Subject: solar walking astronaut kit

Hello,

We sell science kits under our own brand in museum shops and online, and have them made under contract. We would like a small astronaut that walks on sunlight alone, with no battery. Its arms should swing and its head rock as it goes. We plan on 50,000 a year.

A child of eight builds it with a small screwdriver, without glue or a soldering iron. The box should hold 20 pieces at most. Anything too fine for small hands can come ready assembled.

It must use the solar panel that we already buy: a board of 30 x 34 x 1.4 mm, 3.1 mm thick over its epoxy, which stops 0.7 mm short of the two 30 mm edges. It gives 1.5 V and 0.09 W in full sun, and its wires leave from below. The child should be able to face it to high or low sun, with at least four settings from level to upright that stay put.

On a level table in full sun it should walk at 20 mm/s or more, and it should start by itself in half that light. If a shadow stops it in mid-step, it must stay standing. It should survive a 100 mm drop onto its feet and a 10 N tug on any outside wire, and live on a windowsill at up to 50 °C.

For our gift box it may be 70 mm wide, 85 mm long and 90 mm high, and weigh 50 g. The suit is white and the visor glossy black, with no marks showing in the gloss.

We aim for 4 dollars ex works, packed, tools apart. The maker will be an ordinary toy factory: a toolroom, presses for plastics, blow moulding, pad printing, welding and hand assembly, with local suppliers of stampings, springs, die castings, turned and headed parts, fasteners, small motors and electronics.

Regards,
Product manager, science kits

## Design

## What 60 mA can lift

The panel gives 0.09 W / 1.5 V = 60 mA in full sun and about half of that in half sun. If one shaft carries the body on cranks of 2 mm, lifting the allowed 50 g takes at most 0.05 x 9.81 x 2 = 1.0 mN m. I expect 34 to 39 g, so 0.8 mN m, and about 1.1 with friction, still to be tested.

The other load cases are:
- a 100 mm drop, which I put at 45 N on one hip, to be tested
- standing still on one foot
- a child pulling at arms, panel and wires

## Choices that settle the layout

| Question | Chosen | Alternative | Why the alternative loses |
|---|---|---|---|
| Leg | One piece: a crank at the hip, a fork over a fixed boss above it | Jointed knee | A shank and a pin more per leg make 21 pieces; 20 are allowed |
| | | Leg swinging on a fixed hip | No lift, so both feet drag |
| Reduction | Four spur stages, 183:1 | Three stages, 59:1 | Half sun gives 0.03 A x 0.9 mN m/A x 59 x 0.65 = 1.0 mN m, all of which goes into lifting 50 g |
| Arms | A finger lies on the hip's crank boss | A rod to each arm | Two more pieces and four pin joints |
| Supply | Panel straight to motor | Capacitor and trigger board | Costs more, and half sun should suffice without it |

## One shaft, two feet

The fixed boss sits 15.8 mm above the crank shaft and the sole 39.2 mm below the hip hole. The crank lifts the foot 4 mm and carries it 2 x (2 + 39.2 x 2 / 15.9) = 13.9 mm fore and aft, relative to the body. The leg also leans 7 degrees each way, so the feet rock and the real step is shorter: I estimate 9 mm. The two cranks stand half a turn apart. A hexagonal shaft allows that with one crank wheel used twice.

Each crank boss is long enough for the leg and, outside it, the arm's lever. The finger's curved face turns the boss's circle into an arm swing of 1 to 31 degrees forward. The arm's weight brings it back, so no spring is needed.

The head hangs on two pins at the top of the neck. The forks come up through the shoulders and lift a shelf inside the helmet in turn, which rocks the head 6 degrees each way.

## Standing in the shade

On one foot the weight lies near the centre plane, but the foot starts 8 mm to one side. Two bars on each foot therefore reach 4.3 mm past the centre. The opposite bars are 4 mm higher as they pass and 1.6 mm thick, which leaves 2.4 mm. Each sole rises 0.6 degrees outward, so the toy leans onto its standing foot.

Tray and panel, about 7 g, sit 36 mm behind the shell seam. They pull the balance back by 7 x 36 / 39 = 6.5 mm. The feet are longer behind the ankle than ahead of it, which puts their middle 7 mm behind the seam.

## The stack across the body

From the centre outward, in mm: gear case to 6.85, crank disc 7.05 to 8.35, leg 8.6 to 10.7, finger 11.0 to 14.5, lever bearing 14.8 to 16.0, shell side 20.7, arm to 31.0. That makes 62 mm. All gears and the motor lie between the legs.

## Gear train and motor

The motor is a 6 x 12 mm coreless type of 12 ohm, rated 15,000 rpm at 1.5 V.

| At the crank | Value |
|---|---|
| Needed to walk | about 1.1 mN m |
| Motor's rating | 2 mN m |
| Stalled, full sun: 0.06 x 0.9 x 183 x 0.65 | 6.4 mN m |
| Stalled, half sun | 3.2 mN m |
| Rated speed: 15,000 / 183 | 82 rpm |

A stalled motor takes no more than the panel can give, so there is no fuse.

Three stages have 9 and 35 teeth at module 0.3. The last has 9 and 28 at module 0.4, 3.4 mm wide. I estimate that its teeth bear 120 N mm, or 120 / 2 = 60 N on a hip. At the first wheels' width of 1.3 mm they would bear 23 N, below the drop load.

The last wheel is fast on the crank shaft. The three gears before it turn on steel pins pressed into the case. In the cover, only the third gear's pin has a close hole. The second has a slot and the first has room all round, so scatter between the two mouldings doesn't bind the pins.

## A panel that stays where it is put

The tray pivots between two side arms of the back shell. The front of each tray side is a leaf spring with a pin and a cone, and the cone drops into grooves at 0, 15, 30, 49 and 90 degrees, up or down. The tray's weight turns it with 7 g x 14 mm, about 1 N mm. The detent should hold at least 6, to be tested. At 90 degrees the cone moves along its groove, so only friction holds the tray there, helped by its weight when it is turned down.

A pin must spring in 0.9 mm to leave its eye. With the panel fitted, its leaf has 0.55 mm. So the tray goes on first and the panel locks it.

## Pieces, materials and tools

At 50,000 a year, moulding suits every plastic piece. The cost aim favours few tools and few second operations: 20 mouldings come from 18 tools, because one compound gear and one crank wheel each serve twice. Running fits are plain moulded bores.

| Pieces | Material | Process and what it asks |
|---|---|---|
| Shells, helmet, legs, arms, tray | White ABS | Injection moulded; mostly 1.2 mm walls, drafted. Polystyrene is cheaper but too brittle for hooks and leaves |
| Visor | Black ABS | Moulded in a polished cavity; 1.7 mm wall, only thin ribs behind |
| Gear case, cover | ABS | Moulded along the gear axes |
| Levers, gears, crank wheels | Acetal | Moulded; they slide dry |
| Crank shaft | Stainless steel 304 | Wire slug headed to a 2 mm hexagon; no machining |
| Pins, screws, motor, panel, sleeves | – | Bought |

The shells pull fore and aft. Low wedges under belly and head lean the edges of the leg slots, so that the tool can shut there.

## Wires that get pulled

The motor's leads pass through an eye on the gear case, clear of leg and lever, then leave by a 2 mm duct in the back. They are knotted ahead of the duct. The panel's leads are knotted in a well of the tray, over a 1.5 mm hole. Outside, the leads are twisted together under shrink sleeves.

## Factory first, then the child

The factory delivers the gearbox closed, with motor and crank wheels, because its pins and gears are too fine for a child. That leaves 17 pieces in the box.

The child pushes the levers into the arms and the legs onto the cranks, slides the forks over their bosses and swings the gearbox into the back shell. The leads are fed out and the arms laid in. Then come the front shell with two screws, helmet, visor, tray, panel and sleeves. Whether a child of eight manages all this, above all the push of about 20 N on each lever, has to be tried. For service, the visor's sloping hooks let go at a firm pull and the two screws open the body.

## Check

| Target | Verdict |
|---|---|
| 70 x 85 x 90 mm | Met: 62 wide; about 75 long walking, 84 with an arm raised by hand; about 79 high, 83 with the tray turned up |
| 50 g | Met by estimate: 34 to 39 g |
| 20 pieces | Met: 17 |
| Screwdriver, no glue or solder | Missed in part: no glue or solder, but the sleeves need hot air from an adult. Before release, a small insulated screw terminal must replace each sleeve, so that the child's screwdriver closes the joint. The model doesn't have it: a terminal is too stiff and heavy to hang on the thin leads, so a seat on the back shell has to be worked out that holds both, clear of the left arm and of the tray when it is folded down. The terminals will weigh and cost more than sleeves; their grip on the leads is to be tested, as is standing on the right foot if their weight sits at the left |
| Given panel | Met: 0.3 mm of play in length and in width; the clips cover 0.5 mm of the 0.7 mm margin |
| Four panel settings | To be tested: there are five from level to upright, but their hold is untried. For low sun the tray must be turned down, with the sun behind the toy; turned fully up, the panel faces the helmet and lies in its shade |
| 20 mm/s | To be tested; 82 rpm x 2 steps x 9 mm gives 25 |
| Start in half sun | To be tested; 3.2 mN m against 1.1 |
| Standing in the shade | To be tested; bars reach 4.3 mm past centre |
| 100 mm drop | To be tested; there is no slip clutch |
| 10 N tug | Missed if one lead takes it all: 32 AWG copper breaks at about 0.032 mm² x 220 N/mm² = 7 N. Motor and panel need stronger leads, such as 28 AWG at 18 N. Their fit in eye, duct and well is to be worked out, the buyer asked about the panel's, and knots and joints are to be tested |
| 50 °C | To be tested; the tray's leaves stay bent and may relax. Sun on the windowsill yellows plain ABS and makes it brittle, so the white grade must be UV-stabilised |
| Gloss without marks | To be tested on first mouldings |
| 4 dollars | Not costed; shared pieces, plain bearings and no electronics serve it. Mouldings, bought parts, assembly and packing must be priced before release |

Weak spots that stay open:
- Near plumb, friction can hold an arm off its crank for part of a turn. The finger must be set about 6 degrees further round on its lever, for a swing of 7 to 37 degrees, once the room for that is worked out.
- With the leads swapped the toy walks backward, and I expect it to fall at full speed. The instructions must show the colours, and the screw terminals must be marked to match.

design.py (build123d, millimetres) builds the pieces and their assembly, and ends with product, the parts list, where each made piece names the folder of its shop programs. Its other words: bodies: what moves as one, the first standing still; joins: how the copies of a body hold; joints: a tree, each at 0 in the pose drawn; holds_by: the pair that keeps a setting, or hand, or load; flexible: thin and springy; stops: copies that meet at the end of a range; loops: pins that close a linkage; couples: gears, screws, belts and cables; followers: pushed along until they touch; cables: drawn only; order: each copy with the way it comes from, and how far; show: about six seconds of the product at work; along: threaded on before the wire is fixed; pushed: stays until it is moved on; in_place: wound, tied or threaded where it sits; yearly: how many are made in a year; spec: the ratings, loads, sizes and flows of such a product; turn: leaves its place by turning; drives: what moves each axis; tolerances: datums, sizes and fits that matter, by piece. Part 1 of 2:

FILE: design.py
"""Solar walking astronaut: one motor and one crank shaft walk two legs, swing two arms and rock the head.

The robot faces -y and its left is +x. The seam between the torso shells is y = 0.
"""

import functools
import math

from build123d import *


# Mouldings
WALL = 1.2
RIB, THIN_RIB = 1.0, 0.9
DRAFT = 1.0
FINE_DRAFT = 0.6  # ribs, bores and slots
SHUT_OFF = 3.0  # the lean of faces on which cavity and core shut
PLAY = 0.25  # on the diameter of a moulded running fit
SLIP = 0.1  # on the diameter of a pilot, and between crush ribs
CRUSH_RIB = 0.7  # round ribs in a bore, which a pushed-in peg flattens
CRUSH = 0.07  # by this much on the diameter
BORE_BAND, MOTOR_BAND = (-0.03, 0.03), (-0.04, 0.04)  # limits on the diameter of a bore that grips a steel pin or shaft, and of the motor's socket with its ribs
KEY_BAND, SOCKET_BAND = (-0.03, 0.04), (-0.04, 0.03)  # and of a lever's end, and of the arm's socket with its ribs
GAP = 0.2  # end float
LEAD_IN, FUNNEL = 0.3, 0.6

# Torso, at the seam
TORSO_HALF = 20.7
TORSO_BOTTOM, TORSO_TOP = 24.8, 54.7
TORSO_CHAMFER = 1.1
CHEST_DEPTH, BACK_DEPTH = 12.0, 14.0
SEAM = 0.2
BAND_PROUD, BAND_HALF = 2.1, 17.3
UPPER_BAND = (44.0, 45.8, 51.0, 54.5)  # heights of its root, face, face and root
LOWER_BAND = (25.0, 25.6, 31.8, 33.6)
PRY_Z, PRY_HIGH, PRY_DEEP = 37.5, 2.2, 1.6
SCREW_X, SCREW_Z, SCREW_SEAT = 15.5, 31.3, 1.2
SCREW_PILOT, SCREW_CLEAR, SCREW_WELL = 1.75, 2.4, 4.7  # tapping screw 2.2 x 6
SCREW_BOSS, SCREW_WEB = 4.4, 4.0
LEAD_HOLE, LEAD_HOLE_X, LEAD_HOLE_Z = 2.0, 18.3, 34.6  # a duct from the seam out through the back, too small for the knot in the leads
NECK_HALF, NECK_FRONT, NECK_BACK = 8.0, 5.0, 6.0
NECK_BEND, NECK_TOP, NECK_TOP_HALF = 61.0, 74.2, 3.0  # above its bend the neck narrows to a mast
NECK_Z, NECK_PIN, NECK_PIN_LONG = 71.5, 3.0, 4.5  # the head hangs on two pins, and rocks sideways
NECK_PEG, NECK_PEG_LONG, NECK_PEG_BOSS, NECK_PEG_Z = 2.5, 3.0, 4.5, 57.5  # it lines the shells up above the screws
BRACKET_X, BRACKET_BOTTOM, BRACKET_ROUND = 16.4, 47.4, 3.5
BRACKET_CORE_X, BRACKET_CORE_TOP = (17.4, 19.1), 52.7  # the side arms are cored from inside
EDGE_ROUND = 0.6
ROOM_ROUND = WALL / 2  # inside corners between walls
FRONT_SEAT, BACK_SEAT, SEAT_DEEP = (31.5, 35.0), (35, 44), 2.8  # heights of the ribs that flank the gearbox
HOLD_DOWN_X = 4.0  # the ribs that bear on the gearbox from above
BACKSTOP = (46.3, 49.5)  # heights of the rib behind the motor
FRONT_SLOTS, BACK_SLOTS = (3.0, 6.6), (8.6, 12.3)  # how far the slots for fork and leg reach from the seam
SLOT_PLAY, GUIDE_PROUD = 0.3, 1.3
WEDGE_LAND = 1.2  # low wedges under the belly and under the head lean the slots' edges for the mould, and reach this far beside them

# Crank and slotted lever
CRANK_Y, CRANK_Z, THROW = 2.8, 41.2, 2.0
GUIDE_Z = 57.0
CRANK_DISC, CRANK_THICK, CRANK_HUB = 9.6, 1.3, 4.0
SHAFT_FLATS, SHAFT_LONG, SHAFT_CHAMFER = 2.0, 16.0, 0.35  # a hexagon
SHAFT_PRESS = 0.08  # the hexagon carries the torque, and each wheel on it is shut in at both ends
CRANK_PLAY = 0.12
BORE_SHIFT = 0.04  # toward the third gear, as the robot's weight lifts the shaft in its bores

# Leg: y from the blade's centre line, z from the sole
BLADE_X, BLADE_THICK = 8.6, 2.1
SLOT_X = (BLADE_X - SLOT_PLAY, BLADE_X + BLADE_THICK + SLOT_PLAY)  # its slots in the shells
BLADE_EDGE = [(4.65, 17.0), (4.65, 24.6), (6.35, 27.9), (3.9, 60.5)]
FORK_WIDE, FORK_ROOT, FORK_ROUND, BLADE_ROUND = 2.3, 49.2, 0.6, 2.5
HIP_HOLE, HIP_Z = 5.1, CRANK_Z - THROW
LOWER_HOLE, LOWER_HOLE_Z = 7.5, 31.3
FOOT_INNER, FOOT_OUTER, FOOT_THICK = 8.0, 21.4, 3.6
FOOT_BEVEL, FOOT_EDGE, FOOT_ROUND = 3.1, 0.8, 0.6
TOE, HEEL, TOE_SLOPE, HEEL_SLOPE = -13.0, 21.3, 0.3, 0.9
HEEL_LAND = 1.8  # upright, for the gate
SOLE_LEAN = 0.6  # the sole rises outward from the bars' tips, so the robot leans onto the standing foot and doesn't rock sideways
BAR_WIDE, BAR_THICK, BAR_REACH, BAR_ROUND = 2.5, 1.6, 4.3, 0.4
BARS = (TOE + 0.2, HEEL - 0.6 - BAR_WIDE)  # their front edges; the bars keep it upright on one foot, with or without power
GUARD_X, GUARD_THICK = 12.2, 2.1  # the plate that stands out in front of the shin
GUARD = [(-6.9, 3.0), (-6.25, 4.8), (-6.6, 8.5), (-7.4, 11.5), (-7.5, 13.5), (-6.4, 16.0), (-4.5, 17.2), (0, 17.2), (0, 3.0)]
SHIN = [(-3.0, 3.0), (-6.3, 11.3), (-6.5, 15.3), (-4.5, 17.5), (7.8, 17.5), (5.9, 12.6), (7.0, 9.6), (9.2, 3.0)]
SHIN_ROOT, SHIN_WAIST, KNEE_X, SHIN_ROUND = 18.3, 16.8, 17.3, 0.4
KNEE_CREASE = [(-8, 13.6), (1.5, 12.5), (9, 13.8)]
SHIN_DOMES = [(3.0, 8.2, 4.6, 18.9), (3.0, 15.1, 3.8, 18.3)]  # y, z, diameter, x of the crown
SHIN_DOME_HIGH = 1.4
SHIN_POCKET = [(-1.8, 3.7), (-4.9, 11.6), (-5.0, 14.8), (-3.8, 16.1), (5.6, 16.1), (4.4, 12.6), (7.4, 3.7)]

# Arm: x outward from the drum's rim
SHOULDER_Z, ARM_X = 50.8, 21.7
SHOULDER_D, SHOULDER_END_D, SHOULDER_STEP = 12.0, 11.0, 1.3
ELBOW_D, ELBOW_END_D = 10.7, 9.7
DRUM_LONG, DRUM_RIM, DOME_HIGH = 6.3, 0.55, 3.0
UPPER_ARM, UPPER_ARM_WIDE, UPPER_ARM_THICK = 14.8, 4.6, 3.0
FLANGE_WIDE, FLANGE_LONG, FLANGE_THICK = 6.0, 9.3, 1.0  # along the upper arm's inner edge
ELBOW_BEND, DRUM_ROUND, WRIST_ROUND = 12, 0.35, 0.7
HAND_THICK, KNUCKLE, FINGER_CURL = 3.6, 9.6, 6.4
FINGER_TIP, FINGER_GROOVE, GROOVE_SWEEP, HAND_ROUND = 0.45, 0.42, 55, 0.9
HAND_SECTIONS = [(0, 1), (3.1, 0.96), (3.8, 0.87)]  # height, and size about the knuckles
THUMB_SIDE = [(3.0, -2.9), (5.2, -3.1), (8.2, -5.2), (9.2, -5.0), (10.2, -3.9)]  # along and across, from the elbow
FINGER_GAPS = [(12.6, -4.1), (13.7, -2.3), (14.1, -0.4), (13.8, 1.5), (12.7, 3.3)]
HAND_EDGE = [(9.2, 4.6), (5.5, 3.6), (3.0, 3.4)]
PALM = [(6.2, -1.9), (8.6, -3.6), (10.0, -2.7), (12.0, -2.8), (12.9, -0.4), (12.1, 2.3), (9.2, 3.4), (6.2, 2.6)]
SOCKET_D, SOCKET_PROUD, SOCKET_DEEP = 6.2, 0.8, 6.0
ARM_POSE = 30  # the upper arm's lead when its crank boss is lowest

# Lever
LEVER_D, LEVER_FLAT, LEVER_HUB = 3.8, 0.6, 4.8
KEY_D, KEY_RIB, KEY_GRIP = LEVER_D - GAP, 0.6, 2.0  # its end slips into the arm, where three ribs grip this much of it: a push of 20 N
LEVER_X, FINGER_WIDE = BLADE_X + BLADE_THICK + SLOT_PLAY, 3.5
FINGER_R, FINGER_CENTRE, FINGER_SWEEP = 7.4, 8.0, 142  # the face that lies on the crank boss
FINGER_THICK = (2.9, 2.8, 1.4)  # at its root, middle and tip
LEVER_RIB_X = LEVER_X + FINGER_WIDE + SLOT_PLAY
CRANK_BOSS = HIP_HOLE - PLAY

# Head: about the centre of the plane where visor and helmet meet
HEAD_Y, HEAD_Z = -1.8, 60.6
HEAD_POSE, NECK_ROCK = -6, 9  # the raised left leg cocks it to its right; a hand rocks it this far each way
HEAD_CUT, HEAD_PIVOT = -2.8, (0, NECK_Z - HEAD_Z)
VISOR_WALL = 1.7  # thick enough to hide the ribs behind its polish
VISOR = (19.9, 16.3, -14.7, 2.4, VISOR_WALL)  # half width, height, depth, fullness along the depth, wall
HELMET = (20.3, 17.3, 17.5, 5.3, WALL)
HEAD_FULL = 2.35
BEAD_WIDE, BEAD_PROUD = 0.8, 0.2
CHIN_HIGH, CHIN_PROUD = 1.3, 0.3
PIP_D, PIP_LONG, PIP_Z = 1.6, 1.6, 0.3
PAD_PROUD, PAD_SLOPE, PAD_SUNK = 0.8, 42, 1.5
TOP_PAD_AT, TOP_PAD_ANGLE = (11.1, 15.3), 26
TOP_PAD_WIDE, TOP_PAD_LONG = 7.8, 5.5
SIDE_PAD_TOP, SIDE_PAD_LONG = 3.3, 7.2
RIM_BEAD = 0.3  # inside the helmet's lower edge, where the mould shuts
EYE_WALL = 0.9  # at the mouth of each pivot eye and of the leads' duct
SHELF_X, SHELF_Y, SHELF_THICK = 9.2, 3.5, 0.9  # inner front corner of the helmet's shelves, which the legs' forks lift in turn
TAB_WIDE, TAB_LONG, SIDE_TAB_Z, TOP_TAB_X = 1.8, 2.0, 0.3, 6.0  # ribs that reach past the rim and line the halves up
LATCH_X, LATCH_Z, LATCH_THICK, LATCH_BARB = 13.5, 8.0, 1.4, 0.6  # flat hooks of visor and helmet that snap past each other
LATCH_NOSE, LATCH_LAND, LATCH_RETURN = 2.2, 0.3, 25  # the sloping catch lets go at a firm pull
LATCH_NOTCH, HOOK_RIB = 2.8, 1.1  # the hooks, and the visor's tab, are ribs this thick

# Tray and panel: about the tray's pivot
TRAY_Y, TRAY_Z = 22.0, 50.2
TRAY_HALF, TRAY_FRONT, TRAY_REAR = 16.25, -4.4, 32.5
TRAY_RIM, TRAY_SKIRT, TRAY_WALL, SIDE_RIM = 1.3, 6.7, 1.3, 1.1
TRAY_ROUND = 0.5
TRAY_FLOOR = 1.0
TRAY_PIN, TRAY_PIN_LONG, TRAY_EYE, TRAY_PIN_EDGE = 2.6, 2.2, 2.7, 0.15  # the pins spring into rigid eyes in the side arms
RAMP_LAND, MOUTH_WIDE = 0.4, 3.4  # behind each eye a ramp in a flared slot leads the pin in
SPRING_ROOT, SPRING_SLIT = 11.5, 1.8  # ahead of this each side wall is free of the floor, as a leaf spring
SPRING_ROOM = 0.55  # once the panel is in, a leaf can give only this much, and its pin is locked in the eye
NOTCH_PITCH, NOTCH_COUNT = 0.6, 9  # vee grooves along the inner face of each side arm set the slope
DETENT_R, DETENT_PRESS, DETENT_TIP = 2.4, 0.25, 0.15  # a cone on each leaf, drawn into its groove by the leaf's preload
CLIP_WIDE, CLIP_HOOK, CLIP_TOP, CLIP_ROOT = 7.5, 0.65, 2.7, -4.8
HOOK_WIDE = 6.6  # each clip narrows to its hook, between slits that widen upward
SKIRT_STEP = (-2.5, -6.1)  # ahead of this the skirt is shorter, to swing past the back
CLIP_PLAY, CLIP_LAND = 0.2, 0.2
CLIP_WINDOW = 1.6
CLIP_FACES = ((TRAY_FRONT + TRAY_WALL, 1), (TRAY_REAR - TRAY_WALL, -1))  # y of each clip's inner face, and the way that it looks
WELL_WIDE, WELL_DEEP, WELL_HOLE = 4.0, 3.4, 1.5  # the knot in the panel's leads lies in a well, over a hole too small for it
PANEL_WIDE, PANEL_LONG, PANEL_BOARD, PANEL_THICK = 30.0, 34.0, 1.4, 3.1
PANEL_Y = (TRAY_FRONT + TRAY_REAR) / 2
PANEL_MARGIN, PANEL_LINES, PANEL_LINE_PITCH = 0.7, 12, 2.2
PANEL_LINE, BUS_BARS = 0.15, ((-10.5, 0.25), (14.3, 0.8))  # y from the panel's middle, and width
PAD_X, PAD_Y, PAD_PITCH = 8.0, 5.5, 3.0  # the panel's solder pads

# Gear train: 35/9 three times and 28/9, 183 to 1. Lists run from the crank shaft to the motor
MODULE, LAST_MODULE, PRESSURE_ANGLE, SHIFT = 0.3, 0.4, 20, 0.4
BACKLASH, TIP_GAP, STUB = 0.2, 0.3, 0.9  # in modules; the pinions' teeth are shortened to keep a tip land
PINION_TEETH, WHEEL_TEETH, OUTPUT_TEETH = 9, 35, 28
OUTPUT_FACE, THIRD_FACE, FACE = 3.4, 2.0, 1.3  # the teeth bear 120 N mm at the crank, or 60 N on a hip
FIRST_LAYER, LAYER_GAP = -5.5, 0.7
COLLAR_LONG, OUTPUT_HUB = 0.4, 3.8
WEB, GATE_RECESS, OUTPUT_CORED = (2.5, 3.9), 0.45, 1.5  # radii of a wheel's sunken web, which hides the gate scars
BEARINGS = (-66, 190, 119, 113)  # from each axis to the next
GEAR_PIN, GEAR_PIN_LONG, GEAR_PIN_X = 0.8, 10.0, -6.9
THIRD_PIN, THIRD_PIN_LONG, THIRD_PIN_X = 1.0, 12.0, -5.1
PIN_PRESS, PIN_PLAY, GEAR_PLAY = 0.01, 0.02, 0.05  # a pin in the case, in the cover and in its gear
PIN_ROOM = 0.3  # along the second gear's slot in the cover, and all round the first gear's pin: centres scatter by 0.11 each way
PIN_BOSS, PIN_BOSS_SHIFT, PIN_FLOOR = 2.8, 0.5, 0.8  # the long bosses stand off centre, away from the output gear
PINION_BORE, PINION_LONG = 0.75, 1.6  # the trade's bore for a 0.8 shaft
THRUST_POST, THRUST_R, MOTOR_STOP_R = 1.2, 1.6, 2.6
MOTOR_D, MOTOR_LONG, MOTOR_SHAFT, MOTOR_SHAFT_LONG, MOTOR_X = 6.0, 12.0, 0.8, 4.0, -3.8
MOTOR_PILOT, MOTOR_SOCKET, SOCKET_END = 0.04, 7.9, -3.4  # the socket holds the can right up to its nose, with this play there
SHAFT_WINDOW, MOTOR_LEAD_PITCH = 3.0, 1.6
MOTOR_END = MOTOR_X + MOTOR_LONG
CASE_HALF, CASE_WALL = 6.85, 1.1
CASE_FRONT, CASE_REAR, CASE_BOTTOM, CASE_TOP = -10.7, 12.7, 26.4, 49.9
CASE_CORNER, CASE_HEEL = 2.4, 7.0  # the large corner lets it swing into the shell
CASE_PILOT, CASE_CLEAR, CASE_BOSS = 1.35, 1.9, 3.8  # tapping screw 1.7 x 6
CASE_INNER = CASE_HALF - CASE_WALL
TONGUE_HIGH, TONGUE_IN = 1.2, CASE_WALL + WALL / 2 + 0.01  # they fit the case closely at their roots
TONGUES = [(CASE_FRONT + TONGUE_IN, 32.1, WALL, 2), (CASE_REAR - TONGUE_IN, 41, WALL, 6),  # y, z, length, height
           (1, CASE_TOP - TONGUE_IN, 8, WALL), (-4.6, CASE_BOTTOM + TONGUE_IN, 2, WALL)]
CASE_SCREWS = [(CASE_FRONT + CASE_CORNER, CASE_BOTTOM + CASE_CORNER), (CASE_REAR - CASE_CORNER, CASE_TOP - CASE_CORNER)]

# Leads
LEAD_D, SLEEVE_D, SLEEVE_LONG = 0.6, 1.7, 8.0
LUG_EYE = 2 * LEAD_D + GAP  # both leads are threaded through it side by side
LUG_X, LUG_Y, LUG_Z, LUG_LONG = 9.1, -8.2, 37.0, 2.0  # where the gear case holds them clear of leg and lever
SLEEVES = [(23.0, 19.0, 28.0), (21.0, 21.0, 29.0)]  # their upper ends, behind the left arm


def step(at, length, angle):
    return at[0] + length * math.cos(math.radians(angle)), at[1] + length * math.sin(math.radians(angle))


# Axis (y, z), tooth phase and ratio to the crank of: crank shaft, third, second and first gear, motor
AXES, PHASES, RATIOS = [(CRANK_Y, CRANK_Z)], [90], [1]
for (module, teeth), bearing in zip([(LAST_MODULE, OUTPUT_TEETH)] + 3 * [(MODULE, WHEEL_TEETH)], BEARINGS):
    AXES.append(step(AXES[-1], module * (teeth + PINION_TEETH) / 2, bearing))
    PHASES.append((bearing + 180 + 180 / PINION_TEETH + (bearing - PHASES[-1]) * teeth / PINION_TEETH) % 360)
    RATIOS.append(-RATIOS[-1] * teeth / PINION_TEETH)
GEAR_X = [FIRST_LAYER]  # the back face of each wheel, in the same order
for face in (FACE, FACE, THIRD_FACE):
    GEAR_X.insert(0, GEAR_X[0] + face + LAYER_GAP)
GEAR_LONG = FACE + LAYER_GAP + THIRD_FACE + GAP / 2  # each pinion spans the wheel that it drives
THIRD_LONG = THIRD_FACE + LAYER_GAP + OUTPUT_FACE + GAP / 2
CRANK_BORE = step(AXES[0], BORE_SHIFT, BEARINGS[0])


def finger_angle(crank):
    """How far behind the plumb line the centre of a lever's finger lies when it rests on the boss; crank 0 is boss up."""
    y, z = step((CRANK_Y, CRANK_Z - SHOULDER_Z), THROW, 90 + crank)
    far, between = math.hypot(y, z), FINGER_R - CRANK_BOSS / 2
    return math.degrees(math.atan2(y, -z) + math.acos((FINGER_CENTRE**2 + far**2 - between**2) / (2 * FINGER_CENTRE * far)))


FINGER_SET = finger_angle(180) + ARM_POSE
RIGHT_ARM, LEFT_ARM = ARM_POSE, FINGER_SET - finger_angle(0)

# The underside of the helmet's shelves: with the head cocked, one lies on the rear prong of the raised fork
FORK_HALF, FORK_TOP = BLADE_EDGE[-1]
SHELF_DRAFT = (CRANK_Y + FORK_HALF - HEAD_Y - SHELF_Y) * math.tan(math.radians(FINE_DRAFT))
SHELF_Z = HEAD_PIVOT[1] + SHELF_DRAFT + (FORK_TOP + 2 * THROW - NECK_Z + SHELF_X * math.sin(math.radians(HEAD_POSE))) / math.cos(math.radians(HEAD_POSE))
EYE_X = BRACKET_X + (TRAY_Y - DETENT_R - BACK_DEPTH) * math.tan(math.radians(FINE_DRAFT))  # the side arm's inner face at the detent


# ---------------------------------------------------------------- features that many pieces use
def at_x(x):
    """Sketch plane with (y, z) as seen from the left; it extrudes toward +x."""
    return Plane.YZ.offset(x)


def at_y(y):
    """Sketch plane with (x, z) as seen from the front; it extrudes toward -y."""
    return Plane.XZ.offset(-y)


def both(x, z):
    return [(-x, z), (x, z)]


def post(plane, places, d, length, taper=FINE_DRAFT, mode=Mode.ADD):
    """Round bosses, pins or cored holes of diameter d on the plane."""
    with BuildSketch(plane) as sketch:
        with Locations(*places):
            Circle(d / 2)
    extrude(sketch.sketch, length, taper=taper, mode=mode)


def peg(plane, places, d, length, taper=0, lead_in=LEAD_IN):
    """Pins with a lead-in."""
    shank = length - math.copysign(lead_in, length)
    post(plane, places, d, shank, taper)
    post(plane.offset(shank), places, d - 2 * abs(shank) * math.tan(math.radians(taper)), length - shank, 30)


def socket(plane, places, d, depth, taper=0, lead_in=LEAD_IN):
    """Holes with a lead-in."""
    post(plane, places, d, depth, taper, Mode.SUBTRACT)
    post(plane, places, d + lead_in, math.copysign(lead_in, depth), 30, Mode.SUBTRACT)


def crush_ribs(plane, d, count, start, length):
    """Ribs along a bore, which grip a peg of diameter d."""
    with BuildSketch(plane) as ribs:
        with PolarLocations((d - CRUSH + CRUSH_RIB) / 2, count, start):
            Circle(CRUSH_RIB / 2)
    extrude(ribs.sketch, length)


def block(plane, across, up, length, taper=FINE_DRAFT, mode=Mode.ADD, pair=False):
    """A rib or slot that spans the two ranges on the plane; pair adds its twin on the other side."""
    middle = (sum(across) / 2, sum(up) / 2)
    with BuildSketch(plane) as sketch:
        with Locations(*(both(*middle) if pair else [middle])):
            Rectangle(abs(across[1] - across[0]), abs(up[1] - up[0]))
    extrude(sketch.sketch, length, taper=taper, mode=mode)


def prism(plane, corners, length, taper=0, mode=Mode.ADD, radius=0):
    """An outline on the plane, extruded."""
    with BuildSketch(plane) as sketch:
        Polygon(*corners, align=None)
        if radius:
            fillet(sketch.vertices(), radius)
    extrude(sketch.sketch, length, dir=plane.z_dir, taper=taper, mode=mode)


# ---------------------------------------------------------------- torso
def torso_outline(inset):
    """The outside with its chamfered shoulders, or with an inset the square room in it."""
    half, low, high = TORSO_HALF - inset, TORSO_BOTTOM + inset, TORSO_TOP - inset
    side = [(half, low), (half, high)] if inset else [(half, low), (half, high - TORSO_CHAMFER), (half - TORSO_CHAMFER, high)]
    return side + [(-x, z) for x, z in reversed(side)]


def neck_outline(inset):
    lean = math.atan2(NECK_HALF - NECK_TOP_HALF, NECK_TOP - NECK_BEND)
    side = [(NECK_HALF - inset, TORSO_TOP - WALL - inset), (NECK_HALF - inset, NECK_BEND - inset * math.tan(lean / 2)),
            (NECK_TOP_HALF - inset * math.tan(math.pi / 4 - lean / 2), NECK_TOP - inset)]
    return side + [(-x, z) for x, z in reversed(side)]


def chest(inset):
    """The chest with its two bands: the outside, or with an inset the room behind it."""
    root, face = inset - CHEST_DEPTH, inset - CHEST_DEPTH - BAND_PROUD
    side = [(1, TORSO_BOTTOM - 1)]
    for low, face_low, face_high, high in (LOWER_BAND, UPPER_BAND):
        side += [(root, low + inset * 0.6), (face, face_low + inset * 0.6), (face, face_high - inset / 2), (root, high - inset / 2)]
    side += [(1, TORSO_TOP + 1)]
    half = TORSO_HALF - CHEST_DEPTH * math.tan(math.radians(DRAFT))
    plan = [(half + 1, 1), (half + 1, root), (half - inset / 2, root), (BAND_HALF - inset / 2, face)]
    with BuildPart() as body:
        prism(at_y(SEAM if inset else -SEAM), torso_outline(inset), CHEST_DEPTH + BAND_PROUD + 1, DRAFT, radius=0 if inset else EDGE_ROUND)
        with BuildSketch(Plane.YZ) as bands:
            Polygon(*side, align=None)
            if not inset:
                fillet(bands.vertices().filter_by_position(Axis.Y, LOWER_BAND[-1] - GAP, UPPER_BAND[0] + GAP), ROOM_ROUND)
        extrude(amount=TORSO_HALF + 1, both=True, mode=Mode.INTERSECT)
        prism(Plane.XY, plan + [(-x, y) for x, y in reversed(plan)], TORSO_TOP + 1, mode=Mode.INTERSECT)
    return body.part


def rounded_room(outline, depth):
    """The hollow of a shell or of its neck, open at the seam, with all its corners rounded."""
    with BuildPart() as room:
        prism(at_y(0), outline, depth, DRAFT)
        fillet([edge for edge in room.edges() if abs(edge.center().Y) > GAP], ROOM_ROUND)
    return room.part


def neck(shell, depth):
    """The neck on a shell's skin, blended into its top."""
    prism(at_y(0), neck_outline(0), depth, DRAFT)
    fillet(shell.edges().filter_by(Axis.X).sort_by_distance((0, -depth, TORSO_TOP))[0], ROOM_ROUND)


def wedge_high(long):
    return long * (math.tan(math.radians(SHUT_OFF)) - math.tan(math.radians(DRAFT)))


def slot_wedges(way, fork_end, leg_end):
    """Each is highest at the seam, and runs out into the wall just past the ends of its two slots. way: 1 front, -1 back."""
    half = SLOT_X[1] + WEDGE_LAND
    for wall, out, end in ((TORSO_TOP, 1, fork_end), (TORSO_BOTTOM, -1, leg_end)):
        block(at_y(-way * SEAM), (-half, half), (wall - out * WALL, wall + out * wedge_high(end)), way * (end + GAP), SHUT_OFF)


@functools.cache
def front_skin():
    with BuildPart() as skin:
        add(chest(0))
        fillet([edge for edge in skin.edges() if edge.center().Y < 0.1 - CHEST_DEPTH - BAND_PROUD], EDGE_ROUND)
        prism(at_y(-SEAM), torso_outline(0), -SEAM, 45, radius=EDGE_ROUND)
        slot_wedges(1, *FRONT_SLOTS)
        neck(skin, NECK_FRONT)
    return skin.part


@functools.cache
def back_skin():
    """The back with the neck and the two side arms that carry the tray."""
    reach, middle = TRAY_Y + BRACKET_ROUND, BRACKET_BOTTOM + BRACKET_ROUND
    outer = TORSO_HALF - TRAY_Y * math.tan(math.radians(DRAFT))
    with BuildPart() as skin:
        prism(at_y(SEAM), torso_outline(0), -reach, DRAFT, radius=EDGE_ROUND)
        prism(at_y(SEAM), torso_outline(0), SEAM, 45, radius=EDGE_ROUND)
        block(at_y(BACK_DEPTH), (-BRACKET_X, BRACKET_X), (TORSO_BOTTOM, TORSO_TOP), -reach, -FINE_DRAFT, Mode.SUBTRACT)
        block(at_y(BACK_DEPTH), (-TORSO_HALF, TORSO_HALF), (TORSO_BOTTOM, BRACKET_BOTTOM), -reach, -FINE_DRAFT, Mode.SUBTRACT)
        for side in (-1, 1):  # half-round ends, with the shoulder's chamfer carried round them
            with BuildSketch(at_y(TRAY_Y)):
                Polygon(*[(side * x, middle + r) for x, r in (
                    (BRACKET_X - 1, BRACKET_ROUND), (outer - TORSO_CHAMFER, BRACKET_ROUND), (outer + 1, BRACKET_ROUND - TORSO_CHAMFER - 1),
                    (outer + 1, 2 * BRACKET_ROUND), (BRACKET_X - 1, 2 * BRACKET_ROUND))], align=None)
            revolve(axis=Axis((0, TRAY_Y, middle), (-1, 0, 0)), revolution_arc=180, mode=Mode.SUBTRACT)
        slot_wedges(-1, *BACK_SLOTS)
        neck(skin, -NECK_BACK)
    return skin.part


def lever_ribs(length):
    """The inner bearing of each lever."""
    block(at_y(0), (LEVER_RIB_X, LEVER_RIB_X + WALL), (SHOULDER_Z - LEVER_D, TORSO_TOP - WALL / 2), length, -FINE_DRAFT, pair=True)


def shell_openings(way, fork_end, leg_end):
    """What both shells have: half bores for the levers, and funnelled slots for the forks and the legs. way: 1 front, -1 back."""
    for side in (-1, 1):
        post(at_x(side * LEVER_X), [(0, SHOULDER_Z)], LEVER_D + PLAY, side * TORSO_HALF, 0, Mode.SUBTRACT)
    for wall, end in (((TORSO_TOP - 2 * WALL, TORSO_TOP + WALL), fork_end), ((TORSO_BOTTOM - WALL, TORSO_BOTTOM + 2 * WALL), leg_end)):
        block(at_y(0), SLOT_X, wall, way * end, mode=Mode.SUBTRACT, pair=True)
        block(at_y(0), (SLOT_X[0] - FUNNEL, SLOT_X[1] + FUNNEL), wall, way * 2 * FUNNEL, 30, Mode.SUBTRACT, pair=True)


def gearbox_seat(side_y, heights, top_y, end_y):
    """Ribs from the shell's wall at end_y: two flank the gear case, and two bear on its top."""
    block(at_y(side_y), (CASE_HALF + GAP, CASE_HALF + GAP + RIB), heights, side_y - end_y, -FINE_DRAFT, pair=True)
    block(at_y(top_y), (HOLD_DOWN_X, HOLD_DOWN_X + RIB), (CASE_TOP + GAP, TORSO_TOP - WALL / 2), top_y - end_y, -FINE_DRAFT, pair=True)


def make_front_shell():
    screws, inside = both(SCREW_X, SCREW_Z), CHEST_DEPTH + BAND_PROUD
    with BuildPart() as fittings:
        post(at_y(0), screws, SCREW_BOSS, inside, -FINE_DRAFT)
        block(at_y(-1), (SCREW_X, TORSO_HALF), (SCREW_Z - RIB / 2, SCREW_Z + RIB / 2), inside, -FINE_DRAFT, pair=True)
        gearbox_seat(CASE_FRONT + SEAT_DEEP, FRONT_SEAT, -NECK_FRONT, -inside)
        block(at_y(AXES[4][0]), (MOTOR_END + GAP, MOTOR_END + GAP + RIB), BACKSTOP, inside, -FINE_DRAFT)
        lever_ribs(inside)
        add(chest(WALL / 2), mode=Mode.INTERSECT)
    with BuildPart() as shell:
        add(front_skin())
        add(offset(chest(WALL + ROOM_ROUND), ROOM_ROUND, kind=Kind.ARC, mode=Mode.PRIVATE), mode=Mode.SUBTRACT)
        add(rounded_room(neck_outline(WALL), NECK_FRONT - WALL), mode=Mode.SUBTRACT)
        add(fittings.part)
        shell_openings(1, *FRONT_SLOTS)
        post(at_y(0), screws, SCREW_PILOT, CHEST_DEPTH, mode=Mode.SUBTRACT)
        post(at_y(0), screws, SCREW_CLEAR, LEAD_IN, 50, Mode.SUBTRACT)
        post(at_y(0), [(0, NECK_PEG_Z)], NECK_PEG + 0.6, NECK_FRONT - WALL / 2, -FINE_DRAFT)
        peg(at_y(0), [(0, NECK_PEG_Z)], NECK_PEG - SLIP, -NECK_PEG_LONG)
        peg(at_y(-NECK_FRONT), [(0, NECK_Z)], NECK_PIN - PLAY, NECK_PIN_LONG, DRAFT)  # the head's front pivot
    return shell.part


def bracket_cores(mode=Mode.ADD):
    """The steel that comes from inside the torso to hollow each side arm. Its end forms the floor and the rear wall of the eye."""
    start = BACK_DEPTH - WALL - ROOM_ROUND
    long = TRAY_Y + TRAY_EYE / 2 - start
    floor = TRAY_Z - TRAY_EYE / 2 - long * math.tan(math.radians(FINE_DRAFT))
    block(at_y(start), BRACKET_CORE_X, (floor, BRACKET_CORE_TOP), -long, mode=mode, pair=True)


def tray_seat(side):
    """In the inner face of a side arm: the slot that forms the roof and the front of the eye, the ramp behind it, and the detent's grooves."""
    half, end, depth = TRAY_EYE / 2, BRACKET_ROUND, BRACKET_CORE_X[0] + SLIP + 0.05
    with BuildPart() as slot:
        with BuildSketch(at_x(side * TRAY_HALF)):
            with Locations((TRAY_Y, TRAY_Z)):
                Circle(half)
                Polygon((0, -half), (half, -half - 0.02), (end, -MOUTH_WIDE / 2), (end, MOUTH_WIDE / 2), (half, half + 0.02), (0, half), align=None)
        extrude(amount=side * 2 * TRAY_PIN_LONG)
        plan = [(TRAY_HALF, -end), (depth - SLIP, -end), (depth, half + RAMP_LAND), (TRAY_HALF + TRAY_PIN_LONG + GAP, end), (TRAY_HALF, end)]
        prism(Plane.XY.offset(BRACKET_BOTTOM), [(side * x, TRAY_Y + y) for x, y in plan], 2 * BRACKET_ROUND, mode=Mode.INTERSECT)
    add(slot.part, mode=Mode.SUBTRACT)
    along = Vector(side * math.tan(math.radians(FINE_DRAFT)), 1, 0)
    with BuildSketch(at_y(BACK_DEPTH)) as grooves:
        heights = [TRAY_Z + (k - NOTCH_COUNT) * NOTCH_PITCH / 2 for k in range(2 * NOTCH_COUNT + 1)]
        zigzag = [(BRACKET_X + k % 2 * NOTCH_PITCH / 2, z) for k, z in enumerate(heights)]
        Polygon(*[(side * x, z) for x, z in zigzag + [(TRAY_HALF, heights[-1]), (TRAY_HALF, heights[0])]], align=None)
    extrude(grooves.sketch, TRAY_Y + end - BACK_DEPTH + GAP, dir=along, mode=Mode.SUBTRACT)


def make_back_shell():
    screws, inside = both(SCREW_X, SCREW_Z), BACK_DEPTH - WALL / 2
    with BuildPart() as shell:
        add(back_skin())
        add(rounded_room(torso_outline(WALL), WALL - BACK_DEPTH), mode=Mode.SUBTRACT)
        add(rounded_room(neck_outline(WALL), WALL - NECK_BACK), mode=Mode.SUBTRACT)
        bracket_cores(Mode.SUBTRACT)
        post(at_y(0), [(LEAD_HOLE_X, LEAD_HOLE_Z)], LEAD_HOLE + 2 * EYE_WALL, -inside, -FINE_DRAFT)
        post(at_y(0), screws, SCREW_WELL + 2 * RIB, -inside, -FINE_DRAFT)
        block(at_y(0), (SCREW_X, TORSO_HALF - WALL + GAP), (SCREW_Z - SCREW_WEB / 2, SCREW_Z + SCREW_WEB / 2), -inside, -FINE_DRAFT, pair=True)
        post(at_y(SCREW_SEAT), screws, SCREW_WELL, -BACK_DEPTH, -FINE_DRAFT, Mode.SUBTRACT)
        post(at_y(0), screws, SCREW_CLEAR, -SCREW_SEAT, 0, Mode.SUBTRACT)
        gearbox_seat(CASE_REAR - SEAT_DEEP, BACK_SEAT, NECK_BACK, inside)
        lever_ribs(-inside)
        shell_openings(-1, *BACK_SLOTS)
        post(at_y(0), [(0, NECK_PEG_Z)], NECK_PEG_BOSS, WALL / 2 - NECK_BACK, -FINE_DRAFT)
        socket(at_y(0), [(0, NECK_PEG_Z)], NECK_PEG, WALL - NECK_BACK)
        peg(at_y(NECK_BACK), [(0, NECK_Z)], NECK_PIN - PLAY, -NECK_PIN_LONG, DRAFT)  # the head's rear pivot
        socket(at_y(0), [(LEAD_HOLE_X, LEAD_HOLE_Z)], LEAD_HOLE, -BACK_DEPTH, FINE_DRAFT, FUNNEL)
        block(at_y(0), (TORSO_HALF - 2 * WALL, TORSO_HALF + WALL), (PRY_Z - PRY_HIGH / 2, PRY_Z + PRY_HIGH / 2), -PRY_DEEP, 3, Mode.SUBTRACT, pair=True)
        for side in (-1, 1):  # the tray's seats, and bosses that guide the forks
            tray_seat(side)
            peg(at_x(side * (NECK_HALF - WALL / 2)), [(CRANK_Y, GUIDE_Z)], FORK_WIDE - GAP, side * (BLADE_X + BLADE_THICK + GUIDE_PROUD - NECK_HALF))
    return shell.part


# ---------------------------------------------------------------- head
def head_section(half, high):
    turns = [math.radians(a) for a in range(-90, 270, 10)]
    radii = [(abs(math.cos(t)) ** HEAD_FULL + abs(math.sin(t)) ** HEAD_FULL) ** (-1 / HEAD_FULL) for t in turns]
    return Spline([(half * r * math.cos(t), high * r * math.sin(t)) for r, t in zip(radii, turns)], periodic=True)


@functools.cache
def dome(shape, grow=0.0):
    """Visor or helmet as a solid, from the rim to the crown; grow offsets it."""
    half, high, deep, full = shape[0] + grow, shape[1] + grow, shape[2] + math.copysign(1, shape[2]) * grow, shape[3]
    with BuildPart() as body:
        for angle in range(0, 90, 6):
            cos, sin = math.cos(math.radians(angle)), math.sin(math.radians(angle))
            reach = (cos**full + sin**full) ** (-1 / full)
            size = reach * cos * (1 - reach * sin * math.tan(math.radians(1.5 * DRAFT)))
            with BuildSketch(at_y(deep * reach * sin)):
                with BuildLine():
                    head_section(half * size, high * size)
                make_face()
        loft()
    return body.part


def cut_neck_opening(way):
    prism(at_x(-30), [(-way, HEAD_CUT), (way * 20, HEAD_CUT + 21 * math.tan(math.radians(DRAFT))), (way * 20, -20), (-way, -20)], 60, mode=Mode.SUBTRACT)


def rim_height(shape, x):
    """Of the inside of a dome's rim."""
    return (shape[1] - shape[4]) * (1 - (abs(x) / (shape[0] - shape[4])) ** HEAD_FULL) ** (1 / HEAD_FULL)


def tab(at, out, way, thick=THIN_RIB):
    """A tab on the rim, whose edge bears on the inside of the other half at (x, z), toward out. way: -1 visor, 1 helmet."""
    edge, out = Vector(at[0], 0, at[1]), Vector(out[0], 0, out[1])
    plane = Plane(edge - out * SLIP / 2, out, out.cross(Vector(0, -way, 0)))
    outline = [(-TAB_WIDE, 0), (0, 0), (-SLIP, TAB_LONG / 2), (-FUNNEL, TAB_LONG), (SLIP - TAB_WIDE, TAB_LONG)]
    prism(plane.offset(-thick / 2), outline, thick)


def latch_notches(way, bottom, mode=Mode.ADD):
    """The two slides that come from below to form the catches. way: -1 visor, 1 helmet."""
    floor, edge, slope = (LATCH_BARB + SLIP) / 2, -LATCH_BARB / 2 - RIB / 2, math.tan(math.radians(LATCH_RETURN))
    plan = [(x, x * slope - GAP / 2) for x in (edge, floor)] + [(x, LATCH_NOTCH) for x in (floor, edge)]
    for side in (-1, 1):
        prism(Plane.XY.offset(bottom), [(side * (LATCH_X - way * x), way * y) for x, y in plan], LATCH_Z + RIB - bottom, mode=mode)


def latches(way):
    """Two flat tongues from the inside of the dome to beyond its rim, each with a nose and a notch."""
    face, back = -LATCH_BARB / 2, (LATCH_BARB + SLIP) / 2 + LATCH_THICK
    heights = (LATCH_Z - HOOK_RIB / 2, LATCH_Z + HOOK_RIB / 2)
    block(at_y(-way * LATCH_NOSE), (LATCH_X - way * face, LATCH_X - way * back), heights, -way * (HELMET[2] + LATCH_NOSE), -FINE_DRAFT, pair=True)
    nose = [(face - GAP, -LATCH_LAND), (face + LATCH_BARB + GAP, -LATCH_NOSE), (face - GAP, -LATCH_NOSE)]
    for side in (-1, 1):
        prism(Plane.XY.offset(LATCH_Z - RIB), [(side * (LATCH_X - way * x), way * y) for x, y in nose], 2 * RIB, mode=Mode.SUBTRACT)
    latch_notches(way, LATCH_Z - RIB, Mode.SUBTRACT)


@functools.cache
def head_room(shape):
    """How far fittings may reach: into the dome's wall, and past its rim."""
    way = math.copysign(1, shape[2])
    with BuildPart() as room:
        add(dome(shape, -WALL / 2))
        block(at_y(0), (-LATCH_X - 2 * RIB, LATCH_X + 2 * RIB), (LATCH_Z - RIB, LATCH_Z + RIB), way * LATCH_NOSE, 0)
    return room.part


@functools.cache
def visor_skin():
    with BuildPart() as chin:
        top, reach = HEAD_CUT + CHIN_HIGH, VISOR[2] - 1
        prism(at_x(-30), [(0, top), (reach, top + reach * math.tan(math.radians(FINE_DRAFT))), (reach, -20), (0, -20)], 60)
        add(dome(VISOR, CHIN_PROUD), mode=Mode.INTERSECT)
    with BuildPart() as skin:
        add([dome(VISOR), chin.part])
        with BuildSketch(at_y(0)):
            with BuildLine():
                head_section(VISOR[0] + BEAD_PROUD, VISOR[1] + BEAD_PROUD)
            make_face()
        extrude(amount=BEAD_WIDE)
        post(at_y(0), both(VISOR[0], PIP_Z), PIP_D, PIP_LONG, 10)
        cut_neck_opening(-1)
    return skin.part


@functools.cache
def visor_fittings():
    """Only thin ribs stand on the back of the polished dome, so that it shows no sink."""
    eye, crown = -NECK_FRONT - GAP - HEAD_Y, rim_height(HELMET, 0)
    with BuildPart() as fittings:
        post(at_y(eye), [HEAD_PIVOT], NECK_PIN + 2 * EYE_WALL, -VISOR[2], -FINE_DRAFT)
        socket(at_y(eye), [HEAD_PIVOT], NECK_PIN, -VISOR[2], FINE_DRAFT)
        latches(-1)
        block(at_y(0), (LATCH_X + RIB, VISOR[0]), (LATCH_Z - RIB / 2, LATCH_Z + RIB / 2), -VISOR[2], -FINE_DRAFT, pair=True)  # ties each hook to the wall
        block(at_y(0), (-HOOK_RIB / 2, HOOK_RIB / 2), (crown - TAB_WIDE - SLIP / 2, crown), -VISOR[2], -FINE_DRAFT)
        add(head_room(VISOR), mode=Mode.INTERSECT)
        tab((0, crown), (0, 1), -1, HOOK_RIB)
    return fittings.part


def make_visor():
    with BuildPart() as visor:
        add(visor_skin())
        add(dome(VISOR, -VISOR_WALL), mode=Mode.SUBTRACT)
        add(visor_fittings())
    return visor.part


@functools.cache
def helmet_skin():
    with BuildPart() as pads:
        for side in (-1, 1):  # each pad is a frustum that rises through the shell
            out = Vector(side * math.sin(math.radians(TOP_PAD_ANGLE)), 0, math.cos(math.radians(TOP_PAD_ANGLE)))
            flank = PAD_SUNK * math.tan(math.radians(PAD_SLOPE))
            block(Plane(Vector(side * TOP_PAD_AT[0], 0, TOP_PAD_AT[1]) - out * PAD_SUNK, (0, 1, 0), out), (-TOP_PAD_LONG - flank, TOP_PAD_LONG + flank),
                  (-TOP_PAD_WIDE / 2 - flank, TOP_PAD_WIDE / 2 + flank), PAD_SUNK + 2, PAD_SLOPE)
            block(at_x(side * (HELMET[0] - PAD_SUNK)), (-SIDE_PAD_LONG - flank, SIDE_PAD_LONG + flank), (-10, SIDE_PAD_TOP + flank), side * 2 * PAD_SUNK, PAD_SLOPE)
        add(dome(HELMET, PAD_PROUD), mode=Mode.INTERSECT)
    with BuildPart() as skin:
        add(dome(HELMET))
        add(pads.part)
        cut_neck_opening(1)
    return skin.part


@functools.cache
def helmet_room():
    """The hollow of the helmet. Its lower corners are bevelled and lean with the shut-off, which leaves a fine bead along the neck opening."""
    edge = HELMET[0] - WALL - RIM_BEAD
    side = [(edge - 1, HEAD_CUT - 1), (edge + 2, HEAD_CUT + 2), (edge + 2, HELMET[1] + 1)]
    with BuildPart() as room:
        prism(at_y(0), side + [(-x, z) for x, z in reversed(side)], -HELMET[2], SHUT_OFF)
        add(dome(HELMET, -WALL), mode=Mode.INTERSECT)
    return room.part

@functools.cache
def helmet_fittings():
    eye, cheek, brow = NECK_BACK + GAP - HEAD_Y, VISOR[0] - VISOR_WALL, rim_height(VISOR, TOP_TAB_X + THIN_RIB / 2)
    with BuildPart() as fittings:
        post(at_y(eye), [HEAD_PIVOT], NECK_PIN + 2 * EYE_WALL, -HELMET[2], -FINE_DRAFT)
        socket(at_y(eye), [HEAD_PIVOT], NECK_PIN, -HELMET[2], FINE_DRAFT)
        block(at_y(SHELF_Y), (SHELF_X, HELMET[0]), (SHELF_Z, SHELF_Z + SHELF_THICK), -HELMET[2], -FINE_DRAFT, pair=True)
        block(at_y(0), (cheek - TAB_WIDE - SLIP / 2, HELMET[0]), (SIDE_TAB_Z - THIN_RIB / 2, SIDE_TAB_Z + THIN_RIB / 2), -HELMET[2], -FINE_DRAFT, pair=True)
        block(at_y(0), (TOP_TAB_X - THIN_RIB / 2, TOP_TAB_X + THIN_RIB / 2), (brow - TAB_WIDE - SLIP / 2, HELMET[1]), -HELMET[2], -FINE_DRAFT, pair=True)
        latches(1)
        add(head_room(HELMET), mode=Mode.INTERSECT)
        for side in (-1, 1):
            tab((side * cheek, SIDE_TAB_Z), (side, 0), 1)
            tab((side * TOP_TAB_X, brow), (0, 1), 1)
    return fittings.part


def make_helmet():
    with BuildPart() as helmet:
        add(helmet_skin())
        add(helmet_room(), mode=Mode.SUBTRACT)
        add(helmet_fittings())
    return helmet.part


# ---------------------------------------------------------------- legs
@functools.cache
def make_left_leg():
    foot = [(TOE, 0), (HEEL, 0), (HEEL, HEEL_LAND), (HEEL - HEEL_SLOPE, FOOT_THICK), (TOE + TOE_SLOPE, FOOT_THICK)]
    with BuildPart() as shin:
        prism(at_x(GUARD_X), SHIN, SHIN_ROOT - GUARD_X + 1, DRAFT, radius=SHIN_ROUND)
        waist = KNEE_CREASE[1][1]
        prism(at_y(10), [(0, 0), (SHIN_ROOT, 0), (SHIN_ROOT, FOOT_THICK), (SHIN_WAIST, waist), (SHIN_WAIST, 20), (0, 20)], 20, mode=Mode.INTERSECT)
    with BuildPart() as knee:
        prism(at_x(GUARD_X), SHIN, KNEE_X - GUARD_X, DRAFT, radius=SHIN_ROUND)
        prism(at_x(GUARD_X), KNEE_CREASE + [(9, 20), (-8, 20)], KNEE_X - GUARD_X, mode=Mode.INTERSECT)
    with BuildPart() as instep:
        prism(at_x(GUARD_X), foot, FOOT_INNER - GUARD_X, FINE_DRAFT)
        fillet([edge for edge in instep.edges() if FOOT_INNER + GAP < edge.center().X < GUARD_X - GAP and edge.center().Z > FOOT_THICK - GAP], FOOT_ROUND)
    with BuildPart() as leg:
        # foot, drafted both ways from the parting, with its bevel and its two bars
        prism(at_x(GUARD_X), foot, FOOT_OUTER - GUARD_X, FINE_DRAFT)
        prism(at_y(HEEL), [(FOOT_OUTER, FOOT_EDGE), (FOOT_OUTER, FOOT_THICK), (FOOT_OUTER - FOOT_BEVEL, FOOT_THICK)], HEEL - TOE, mode=Mode.SUBTRACT)
        fillet([edge for edge in leg.edges() if edge.center().X > GUARD_X + GAP and edge.center().Z > HEEL_LAND + GAP], FOOT_ROUND)
        add(instep.part)
        for y in BARS:
            prism(at_x(FOOT_INNER), [(y, -1), (y + BAR_WIDE, -1), (y + BAR_WIDE, BAR_THICK), (y, BAR_THICK)], -FOOT_INNER - BAR_REACH, FINE_DRAFT, radius=BAR_ROUND)
        rise = (FOOT_OUTER + BAR_REACH) * math.tan(math.radians(SOLE_LEAN))
        prism(at_y(HEEL + GAP), [(-BAR_REACH, 0), (-BAR_REACH, -2), (FOOT_OUTER, -2), (FOOT_OUTER, rise)], HEEL - TOE + 2 * GAP, mode=Mode.SUBTRACT)
        # shin: outer and inner block, the guard between them, two domes
        add([shin.part, knee.part])
        prism(at_x(GUARD_X), SHIN, BLADE_X - GUARD_X, DRAFT, radius=SHIN_ROUND)
        prism(at_x(GUARD_X), GUARD, GUARD_THICK, DRAFT)
        for y, z, d, crown in SHIN_DOMES:
            with BuildSketch(Plane((crown, y, z), (1, 0, 0), (0, 0, 1))):
                with BuildLine():
                    Polyline((-SHIN_DOME_HIGH, d / 2), (-2 * SHIN_DOME_HIGH, d / 2), (-2 * SHIN_DOME_HIGH, 0), (0, 0))
                    TangentArc((0, 0), (-SHIN_DOME_HIGH, d / 2), tangent=(0, 1))
                make_face()
            revolve(axis=Axis((0, y, z), (1, 0, 0)))
        prism(at_x(BLADE_X), SHIN_POCKET, SHIN_WAIST - WALL - BLADE_X, DRAFT, Mode.SUBTRACT, EDGE_ROUND)
        # blade with the fork and two holes
        with BuildSketch(at_x(BLADE_X)) as blade:
            Polygon(*BLADE_EDGE, *[(-y, z) for y, z in reversed(BLADE_EDGE)], align=None)
            with Locations((0, FORK_ROOT)):
                Rectangle(FORK_WIDE, 20, align=(Align.CENTER, Align.MIN), mode=Mode.SUBTRACT)
            fillet(blade.vertices().group_by(Axis.Y)[-1], FORK_ROUND)
            fillet(blade.vertices().filter_by_position(Axis.Y, BLADE_EDGE[1][1], BLADE_EDGE[2][1]), BLADE_ROUND)
            with Locations((0, LOWER_HOLE_Z)):
                Circle(LOWER_HOLE / 2, mode=Mode.SUBTRACT)
        extrude(amount=BLADE_THICK)
        socket(at_x(BLADE_X), [(0, HIP_Z)], HIP_HOLE, BLADE_THICK)
    return leg.part


def make_right_leg():
    with BuildPart() as leg:
        add(mirror(make_left_leg(), Plane.YZ, mode=Mode.PRIVATE))
    return leg.part


# ---------------------------------------------------------------- arms and levers
def drum(z, d, end_d, inset=0.0, step_long=0.0):
    """A shoulder or elbow drum with its dome, or with an inset the hollow in it."""
    root, end, long = d / 2 - inset, end_d / 2 - inset, DRUM_LONG - inset / 2
    crown = DRUM_LONG + DOME_HIGH - inset
    with BuildPart() as body:
        with BuildSketch(Plane.XY.offset(z)) as profile:
            with BuildLine():
                flank = [(0, root), (step_long, root - 0.03), (step_long, root - 0.15)] if step_long else [(0, root)]
                rim = [(long, end)] if inset else [(long, end), (long, end - DRUM_RIM)]
                Polyline((crown, 0), (0, 0), *flank, *rim)
                TangentArc((crown, 0), rim[-1], tangent=(0, 1))
            make_face()
            if not inset:
                fillet(profile.vertices().sort_by_distance((long, end, 0))[0], DRUM_ROUND)
        revolve(axis=Axis((0, 0, z), (1, 0, 0)))
    return body.part


def curled(hand, inset):
    """Trims to the back of the hand, which curls in from the knuckles to the finger tips."""
    radius, top = FINGER_CURL - inset, HAND_THICK - inset
    with BuildSketch(Plane(hand.origin, hand.x_dir, -hand.y_dir)) as side:
        with Locations((KNUCKLE, top - radius)):
            Circle(radius)
        Polygon((0, -1), (KNUCKLE, -1), (KNUCKLE, top), (0, top), align=None)
    extrude(side.sketch, ELBOW_D, both=True, mode=Mode.INTERSECT)


def key_outline(d):
    """The lever's end: round with one flat."""
    Circle(d / 2)
    with Locations((0, d / 2 - LEVER_FLAT)):
        Rectangle(2 * d, d, align=(Align.CENTER, Align.MIN), mode=Mode.SUBTRACT)


@functools.cache
def make_left_arm():
    bend = math.radians(ELBOW_BEND)
    wrist = Plane((0, 0, -UPPER_ARM), (0, -math.sin(bend), -math.cos(bend)), (1, 0, 0))
    with BuildPart() as palm:
        prism(wrist, PALM, HAND_THICK, 8, radius=0.8)
        curled(wrist, RIB)
    with BuildPart() as hand:
        for high, size in HAND_SECTIONS:
            def drawn(points):
                return [(KNUCKLE + (along - KNUCKLE) * size, across * size) for along, across in points]
            tips = drawn(FINGER_GAPS)
            with BuildSketch(wrist.offset(high)) as outline:
                with BuildLine():
                    Polyline(tips[-1], *drawn(HAND_EDGE + THUMB_SIDE), tips[0])
                    for a, b in zip(tips, tips[1:]):
                        SagittaArc(a, b, -FINGER_TIP * size)
                make_face()
                fillet(outline.vertices().filter_by_position(Axis.X, 5, 11), HAND_ROUND * size)
        loft(ruled=True)
        curled(wrist, 0)
        with BuildSketch(Plane(wrist.from_local_coords((KNUCKLE, 0, HAND_THICK + 0.1)), wrist.y_dir, wrist.x_dir)):
            with Locations(*[(across, 0) for _, across in FINGER_GAPS[1:-1]]):
                Circle(FINGER_GROOVE)
        revolve(axis=Axis(wrist.from_local_coords((KNUCKLE, 0, HAND_THICK - FINGER_CURL)), wrist.y_dir), revolution_arc=GROOVE_SWEEP, mode=Mode.SUBTRACT)
        add(palm.part, mode=Mode.SUBTRACT)
    with BuildPart() as arm:
        add([drum(0, SHOULDER_D, SHOULDER_END_D, step_long=SHOULDER_STEP), drum(-UPPER_ARM, ELBOW_D, ELBOW_END_D), hand.part])
        fillet([edge for edge in arm.edges(Select.NEW) if edge.center().X > GAP], WRIST_ROUND)
        block(at_x(0), (-UPPER_ARM_WIDE / 2, UPPER_ARM_WIDE / 2), (-UPPER_ARM, 0), UPPER_ARM_THICK, 3)
        block(at_x(0), (-FLANGE_WIDE / 2, FLANGE_WIDE / 2), (-FLANGE_LONG, 0), FLANGE_THICK, 3)
        add([drum(0, SHOULDER_D, SHOULDER_END_D, WALL), drum(-UPPER_ARM, ELBOW_D, ELBOW_END_D, WALL)], mode=Mode.SUBTRACT)
        post(at_x(-SOCKET_PROUD), [(0, 0)], SOCKET_D, SOCKET_PROUD + DRUM_LONG + DOME_HIGH - WALL, -FINE_DRAFT)
        with BuildSketch(at_x(-SOCKET_PROUD)):
            key_outline(KEY_D + SLIP)
        extrude(amount=SOCKET_DEEP + 1.5, mode=Mode.SUBTRACT)
        with BuildSketch(at_x(-SOCKET_PROUD)):
            key_outline(KEY_D + SLIP + FUNNEL)
        extrude(amount=FUNNEL, taper=30, mode=Mode.SUBTRACT)
        with BuildSketch(at_x(SOCKET_DEEP - SOCKET_PROUD - LEAD_IN - KEY_GRIP)):
            with PolarLocations(KEY_D / 2, 3, 30):
                Rectangle(RIB, KEY_RIB)
            Circle((KEY_D - CRUSH) / 2, mode=Mode.SUBTRACT)
        extrude(amount=KEY_GRIP + LEAD_IN + 1.5)
    return arm.part


def make_right_arm():
    with BuildPart() as arm:
        add(mirror(make_left_arm(), Plane.YZ, mode=Mode.PRIVATE))
    return arm.part


@functools.cache
def make_left_lever():
    centre, start = step((0, 0), FINGER_CENTRE, FINGER_SET - 90), FINGER_SET + 90
    journal = ARM_X - SOCKET_PROUD - LEVER_X
    with BuildPart() as lever:
        with BuildSketch(Plane.YZ):
            with BuildLine():
                face = CenterArc(centre, FINGER_R, start, FINGER_SWEEP)
                back = ThreePointArc(*[step(centre, FINGER_R + thick, start + FINGER_SWEEP * k / 2) for k, thick in enumerate(FINGER_THICK)])
                TangentArc(face @ 1, back @ 1, tangent=face % 1)
                Line(face @ 0, back @ 0)
            make_face()
            Circle(LEVER_HUB / 2)
        extrude(amount=FINGER_WIDE)
        post(at_x(FINGER_WIDE), [(0, 0)], LEVER_D, journal - FINGER_WIDE)
        with BuildSketch(at_x(journal)):
            key_outline(KEY_D)
        extrude(amount=SOCKET_DEEP)
        chamfer(lever.faces().sort_by(Axis.X)[-1].edges(), LEAD_IN)
    return lever.part


def make_right_lever():
    with BuildPart() as lever:
        add(mirror(make_left_lever(), Plane.YZ, mode=Mode.PRIVATE))
    return lever.part


# ---------------------------------------------------------------- tray and panel
def clip_windows():
    """Steel comes up through these to form the underside of each hook."""
    for end, way in CLIP_FACES:
        block(Plane.XY, (-CLIP_WIDE / 2 - RIB - FUNNEL, CLIP_WIDE / 2 + RIB + FUNNEL), (end, end + way * CLIP_WINDOW), -TRAY_FLOOR, 0, Mode.SUBTRACT)


def clip_slits(mode=Mode.ADD):
    for end, way in ((TRAY_FRONT, 1), (TRAY_REAR, -1)):
        block(Plane.XY.offset(CLIP_ROOT), (CLIP_WIDE / 2, CLIP_WIDE / 2 + RIB), (end, end + way * TRAY_WALL), CLIP_TOP - CLIP_ROOT, -SHUT_OFF, mode, pair=True)


def lead_well(mode=Mode.ADD):
    """The room under the panel's solder pads, and the hole in its floor."""
    with BuildSketch() as well:
        with Locations((PAD_X, PAD_Y)):
            SlotCenterToCenter(PAD_PITCH, WELL_WIDE, rotation=90)
    extrude(well.sketch, -WELL_DEEP, taper=DRAFT, mode=mode)
    post(Plane.XY.offset(-WELL_DEEP), [(PAD_X, PAD_Y)], WELL_HOLE, -RIB, 0, mode)
    post(Plane.XY.offset(-WELL_DEEP), [(PAD_X, PAD_Y)], WELL_HOLE + LEAD_IN, -LEAD_IN, 30, mode)
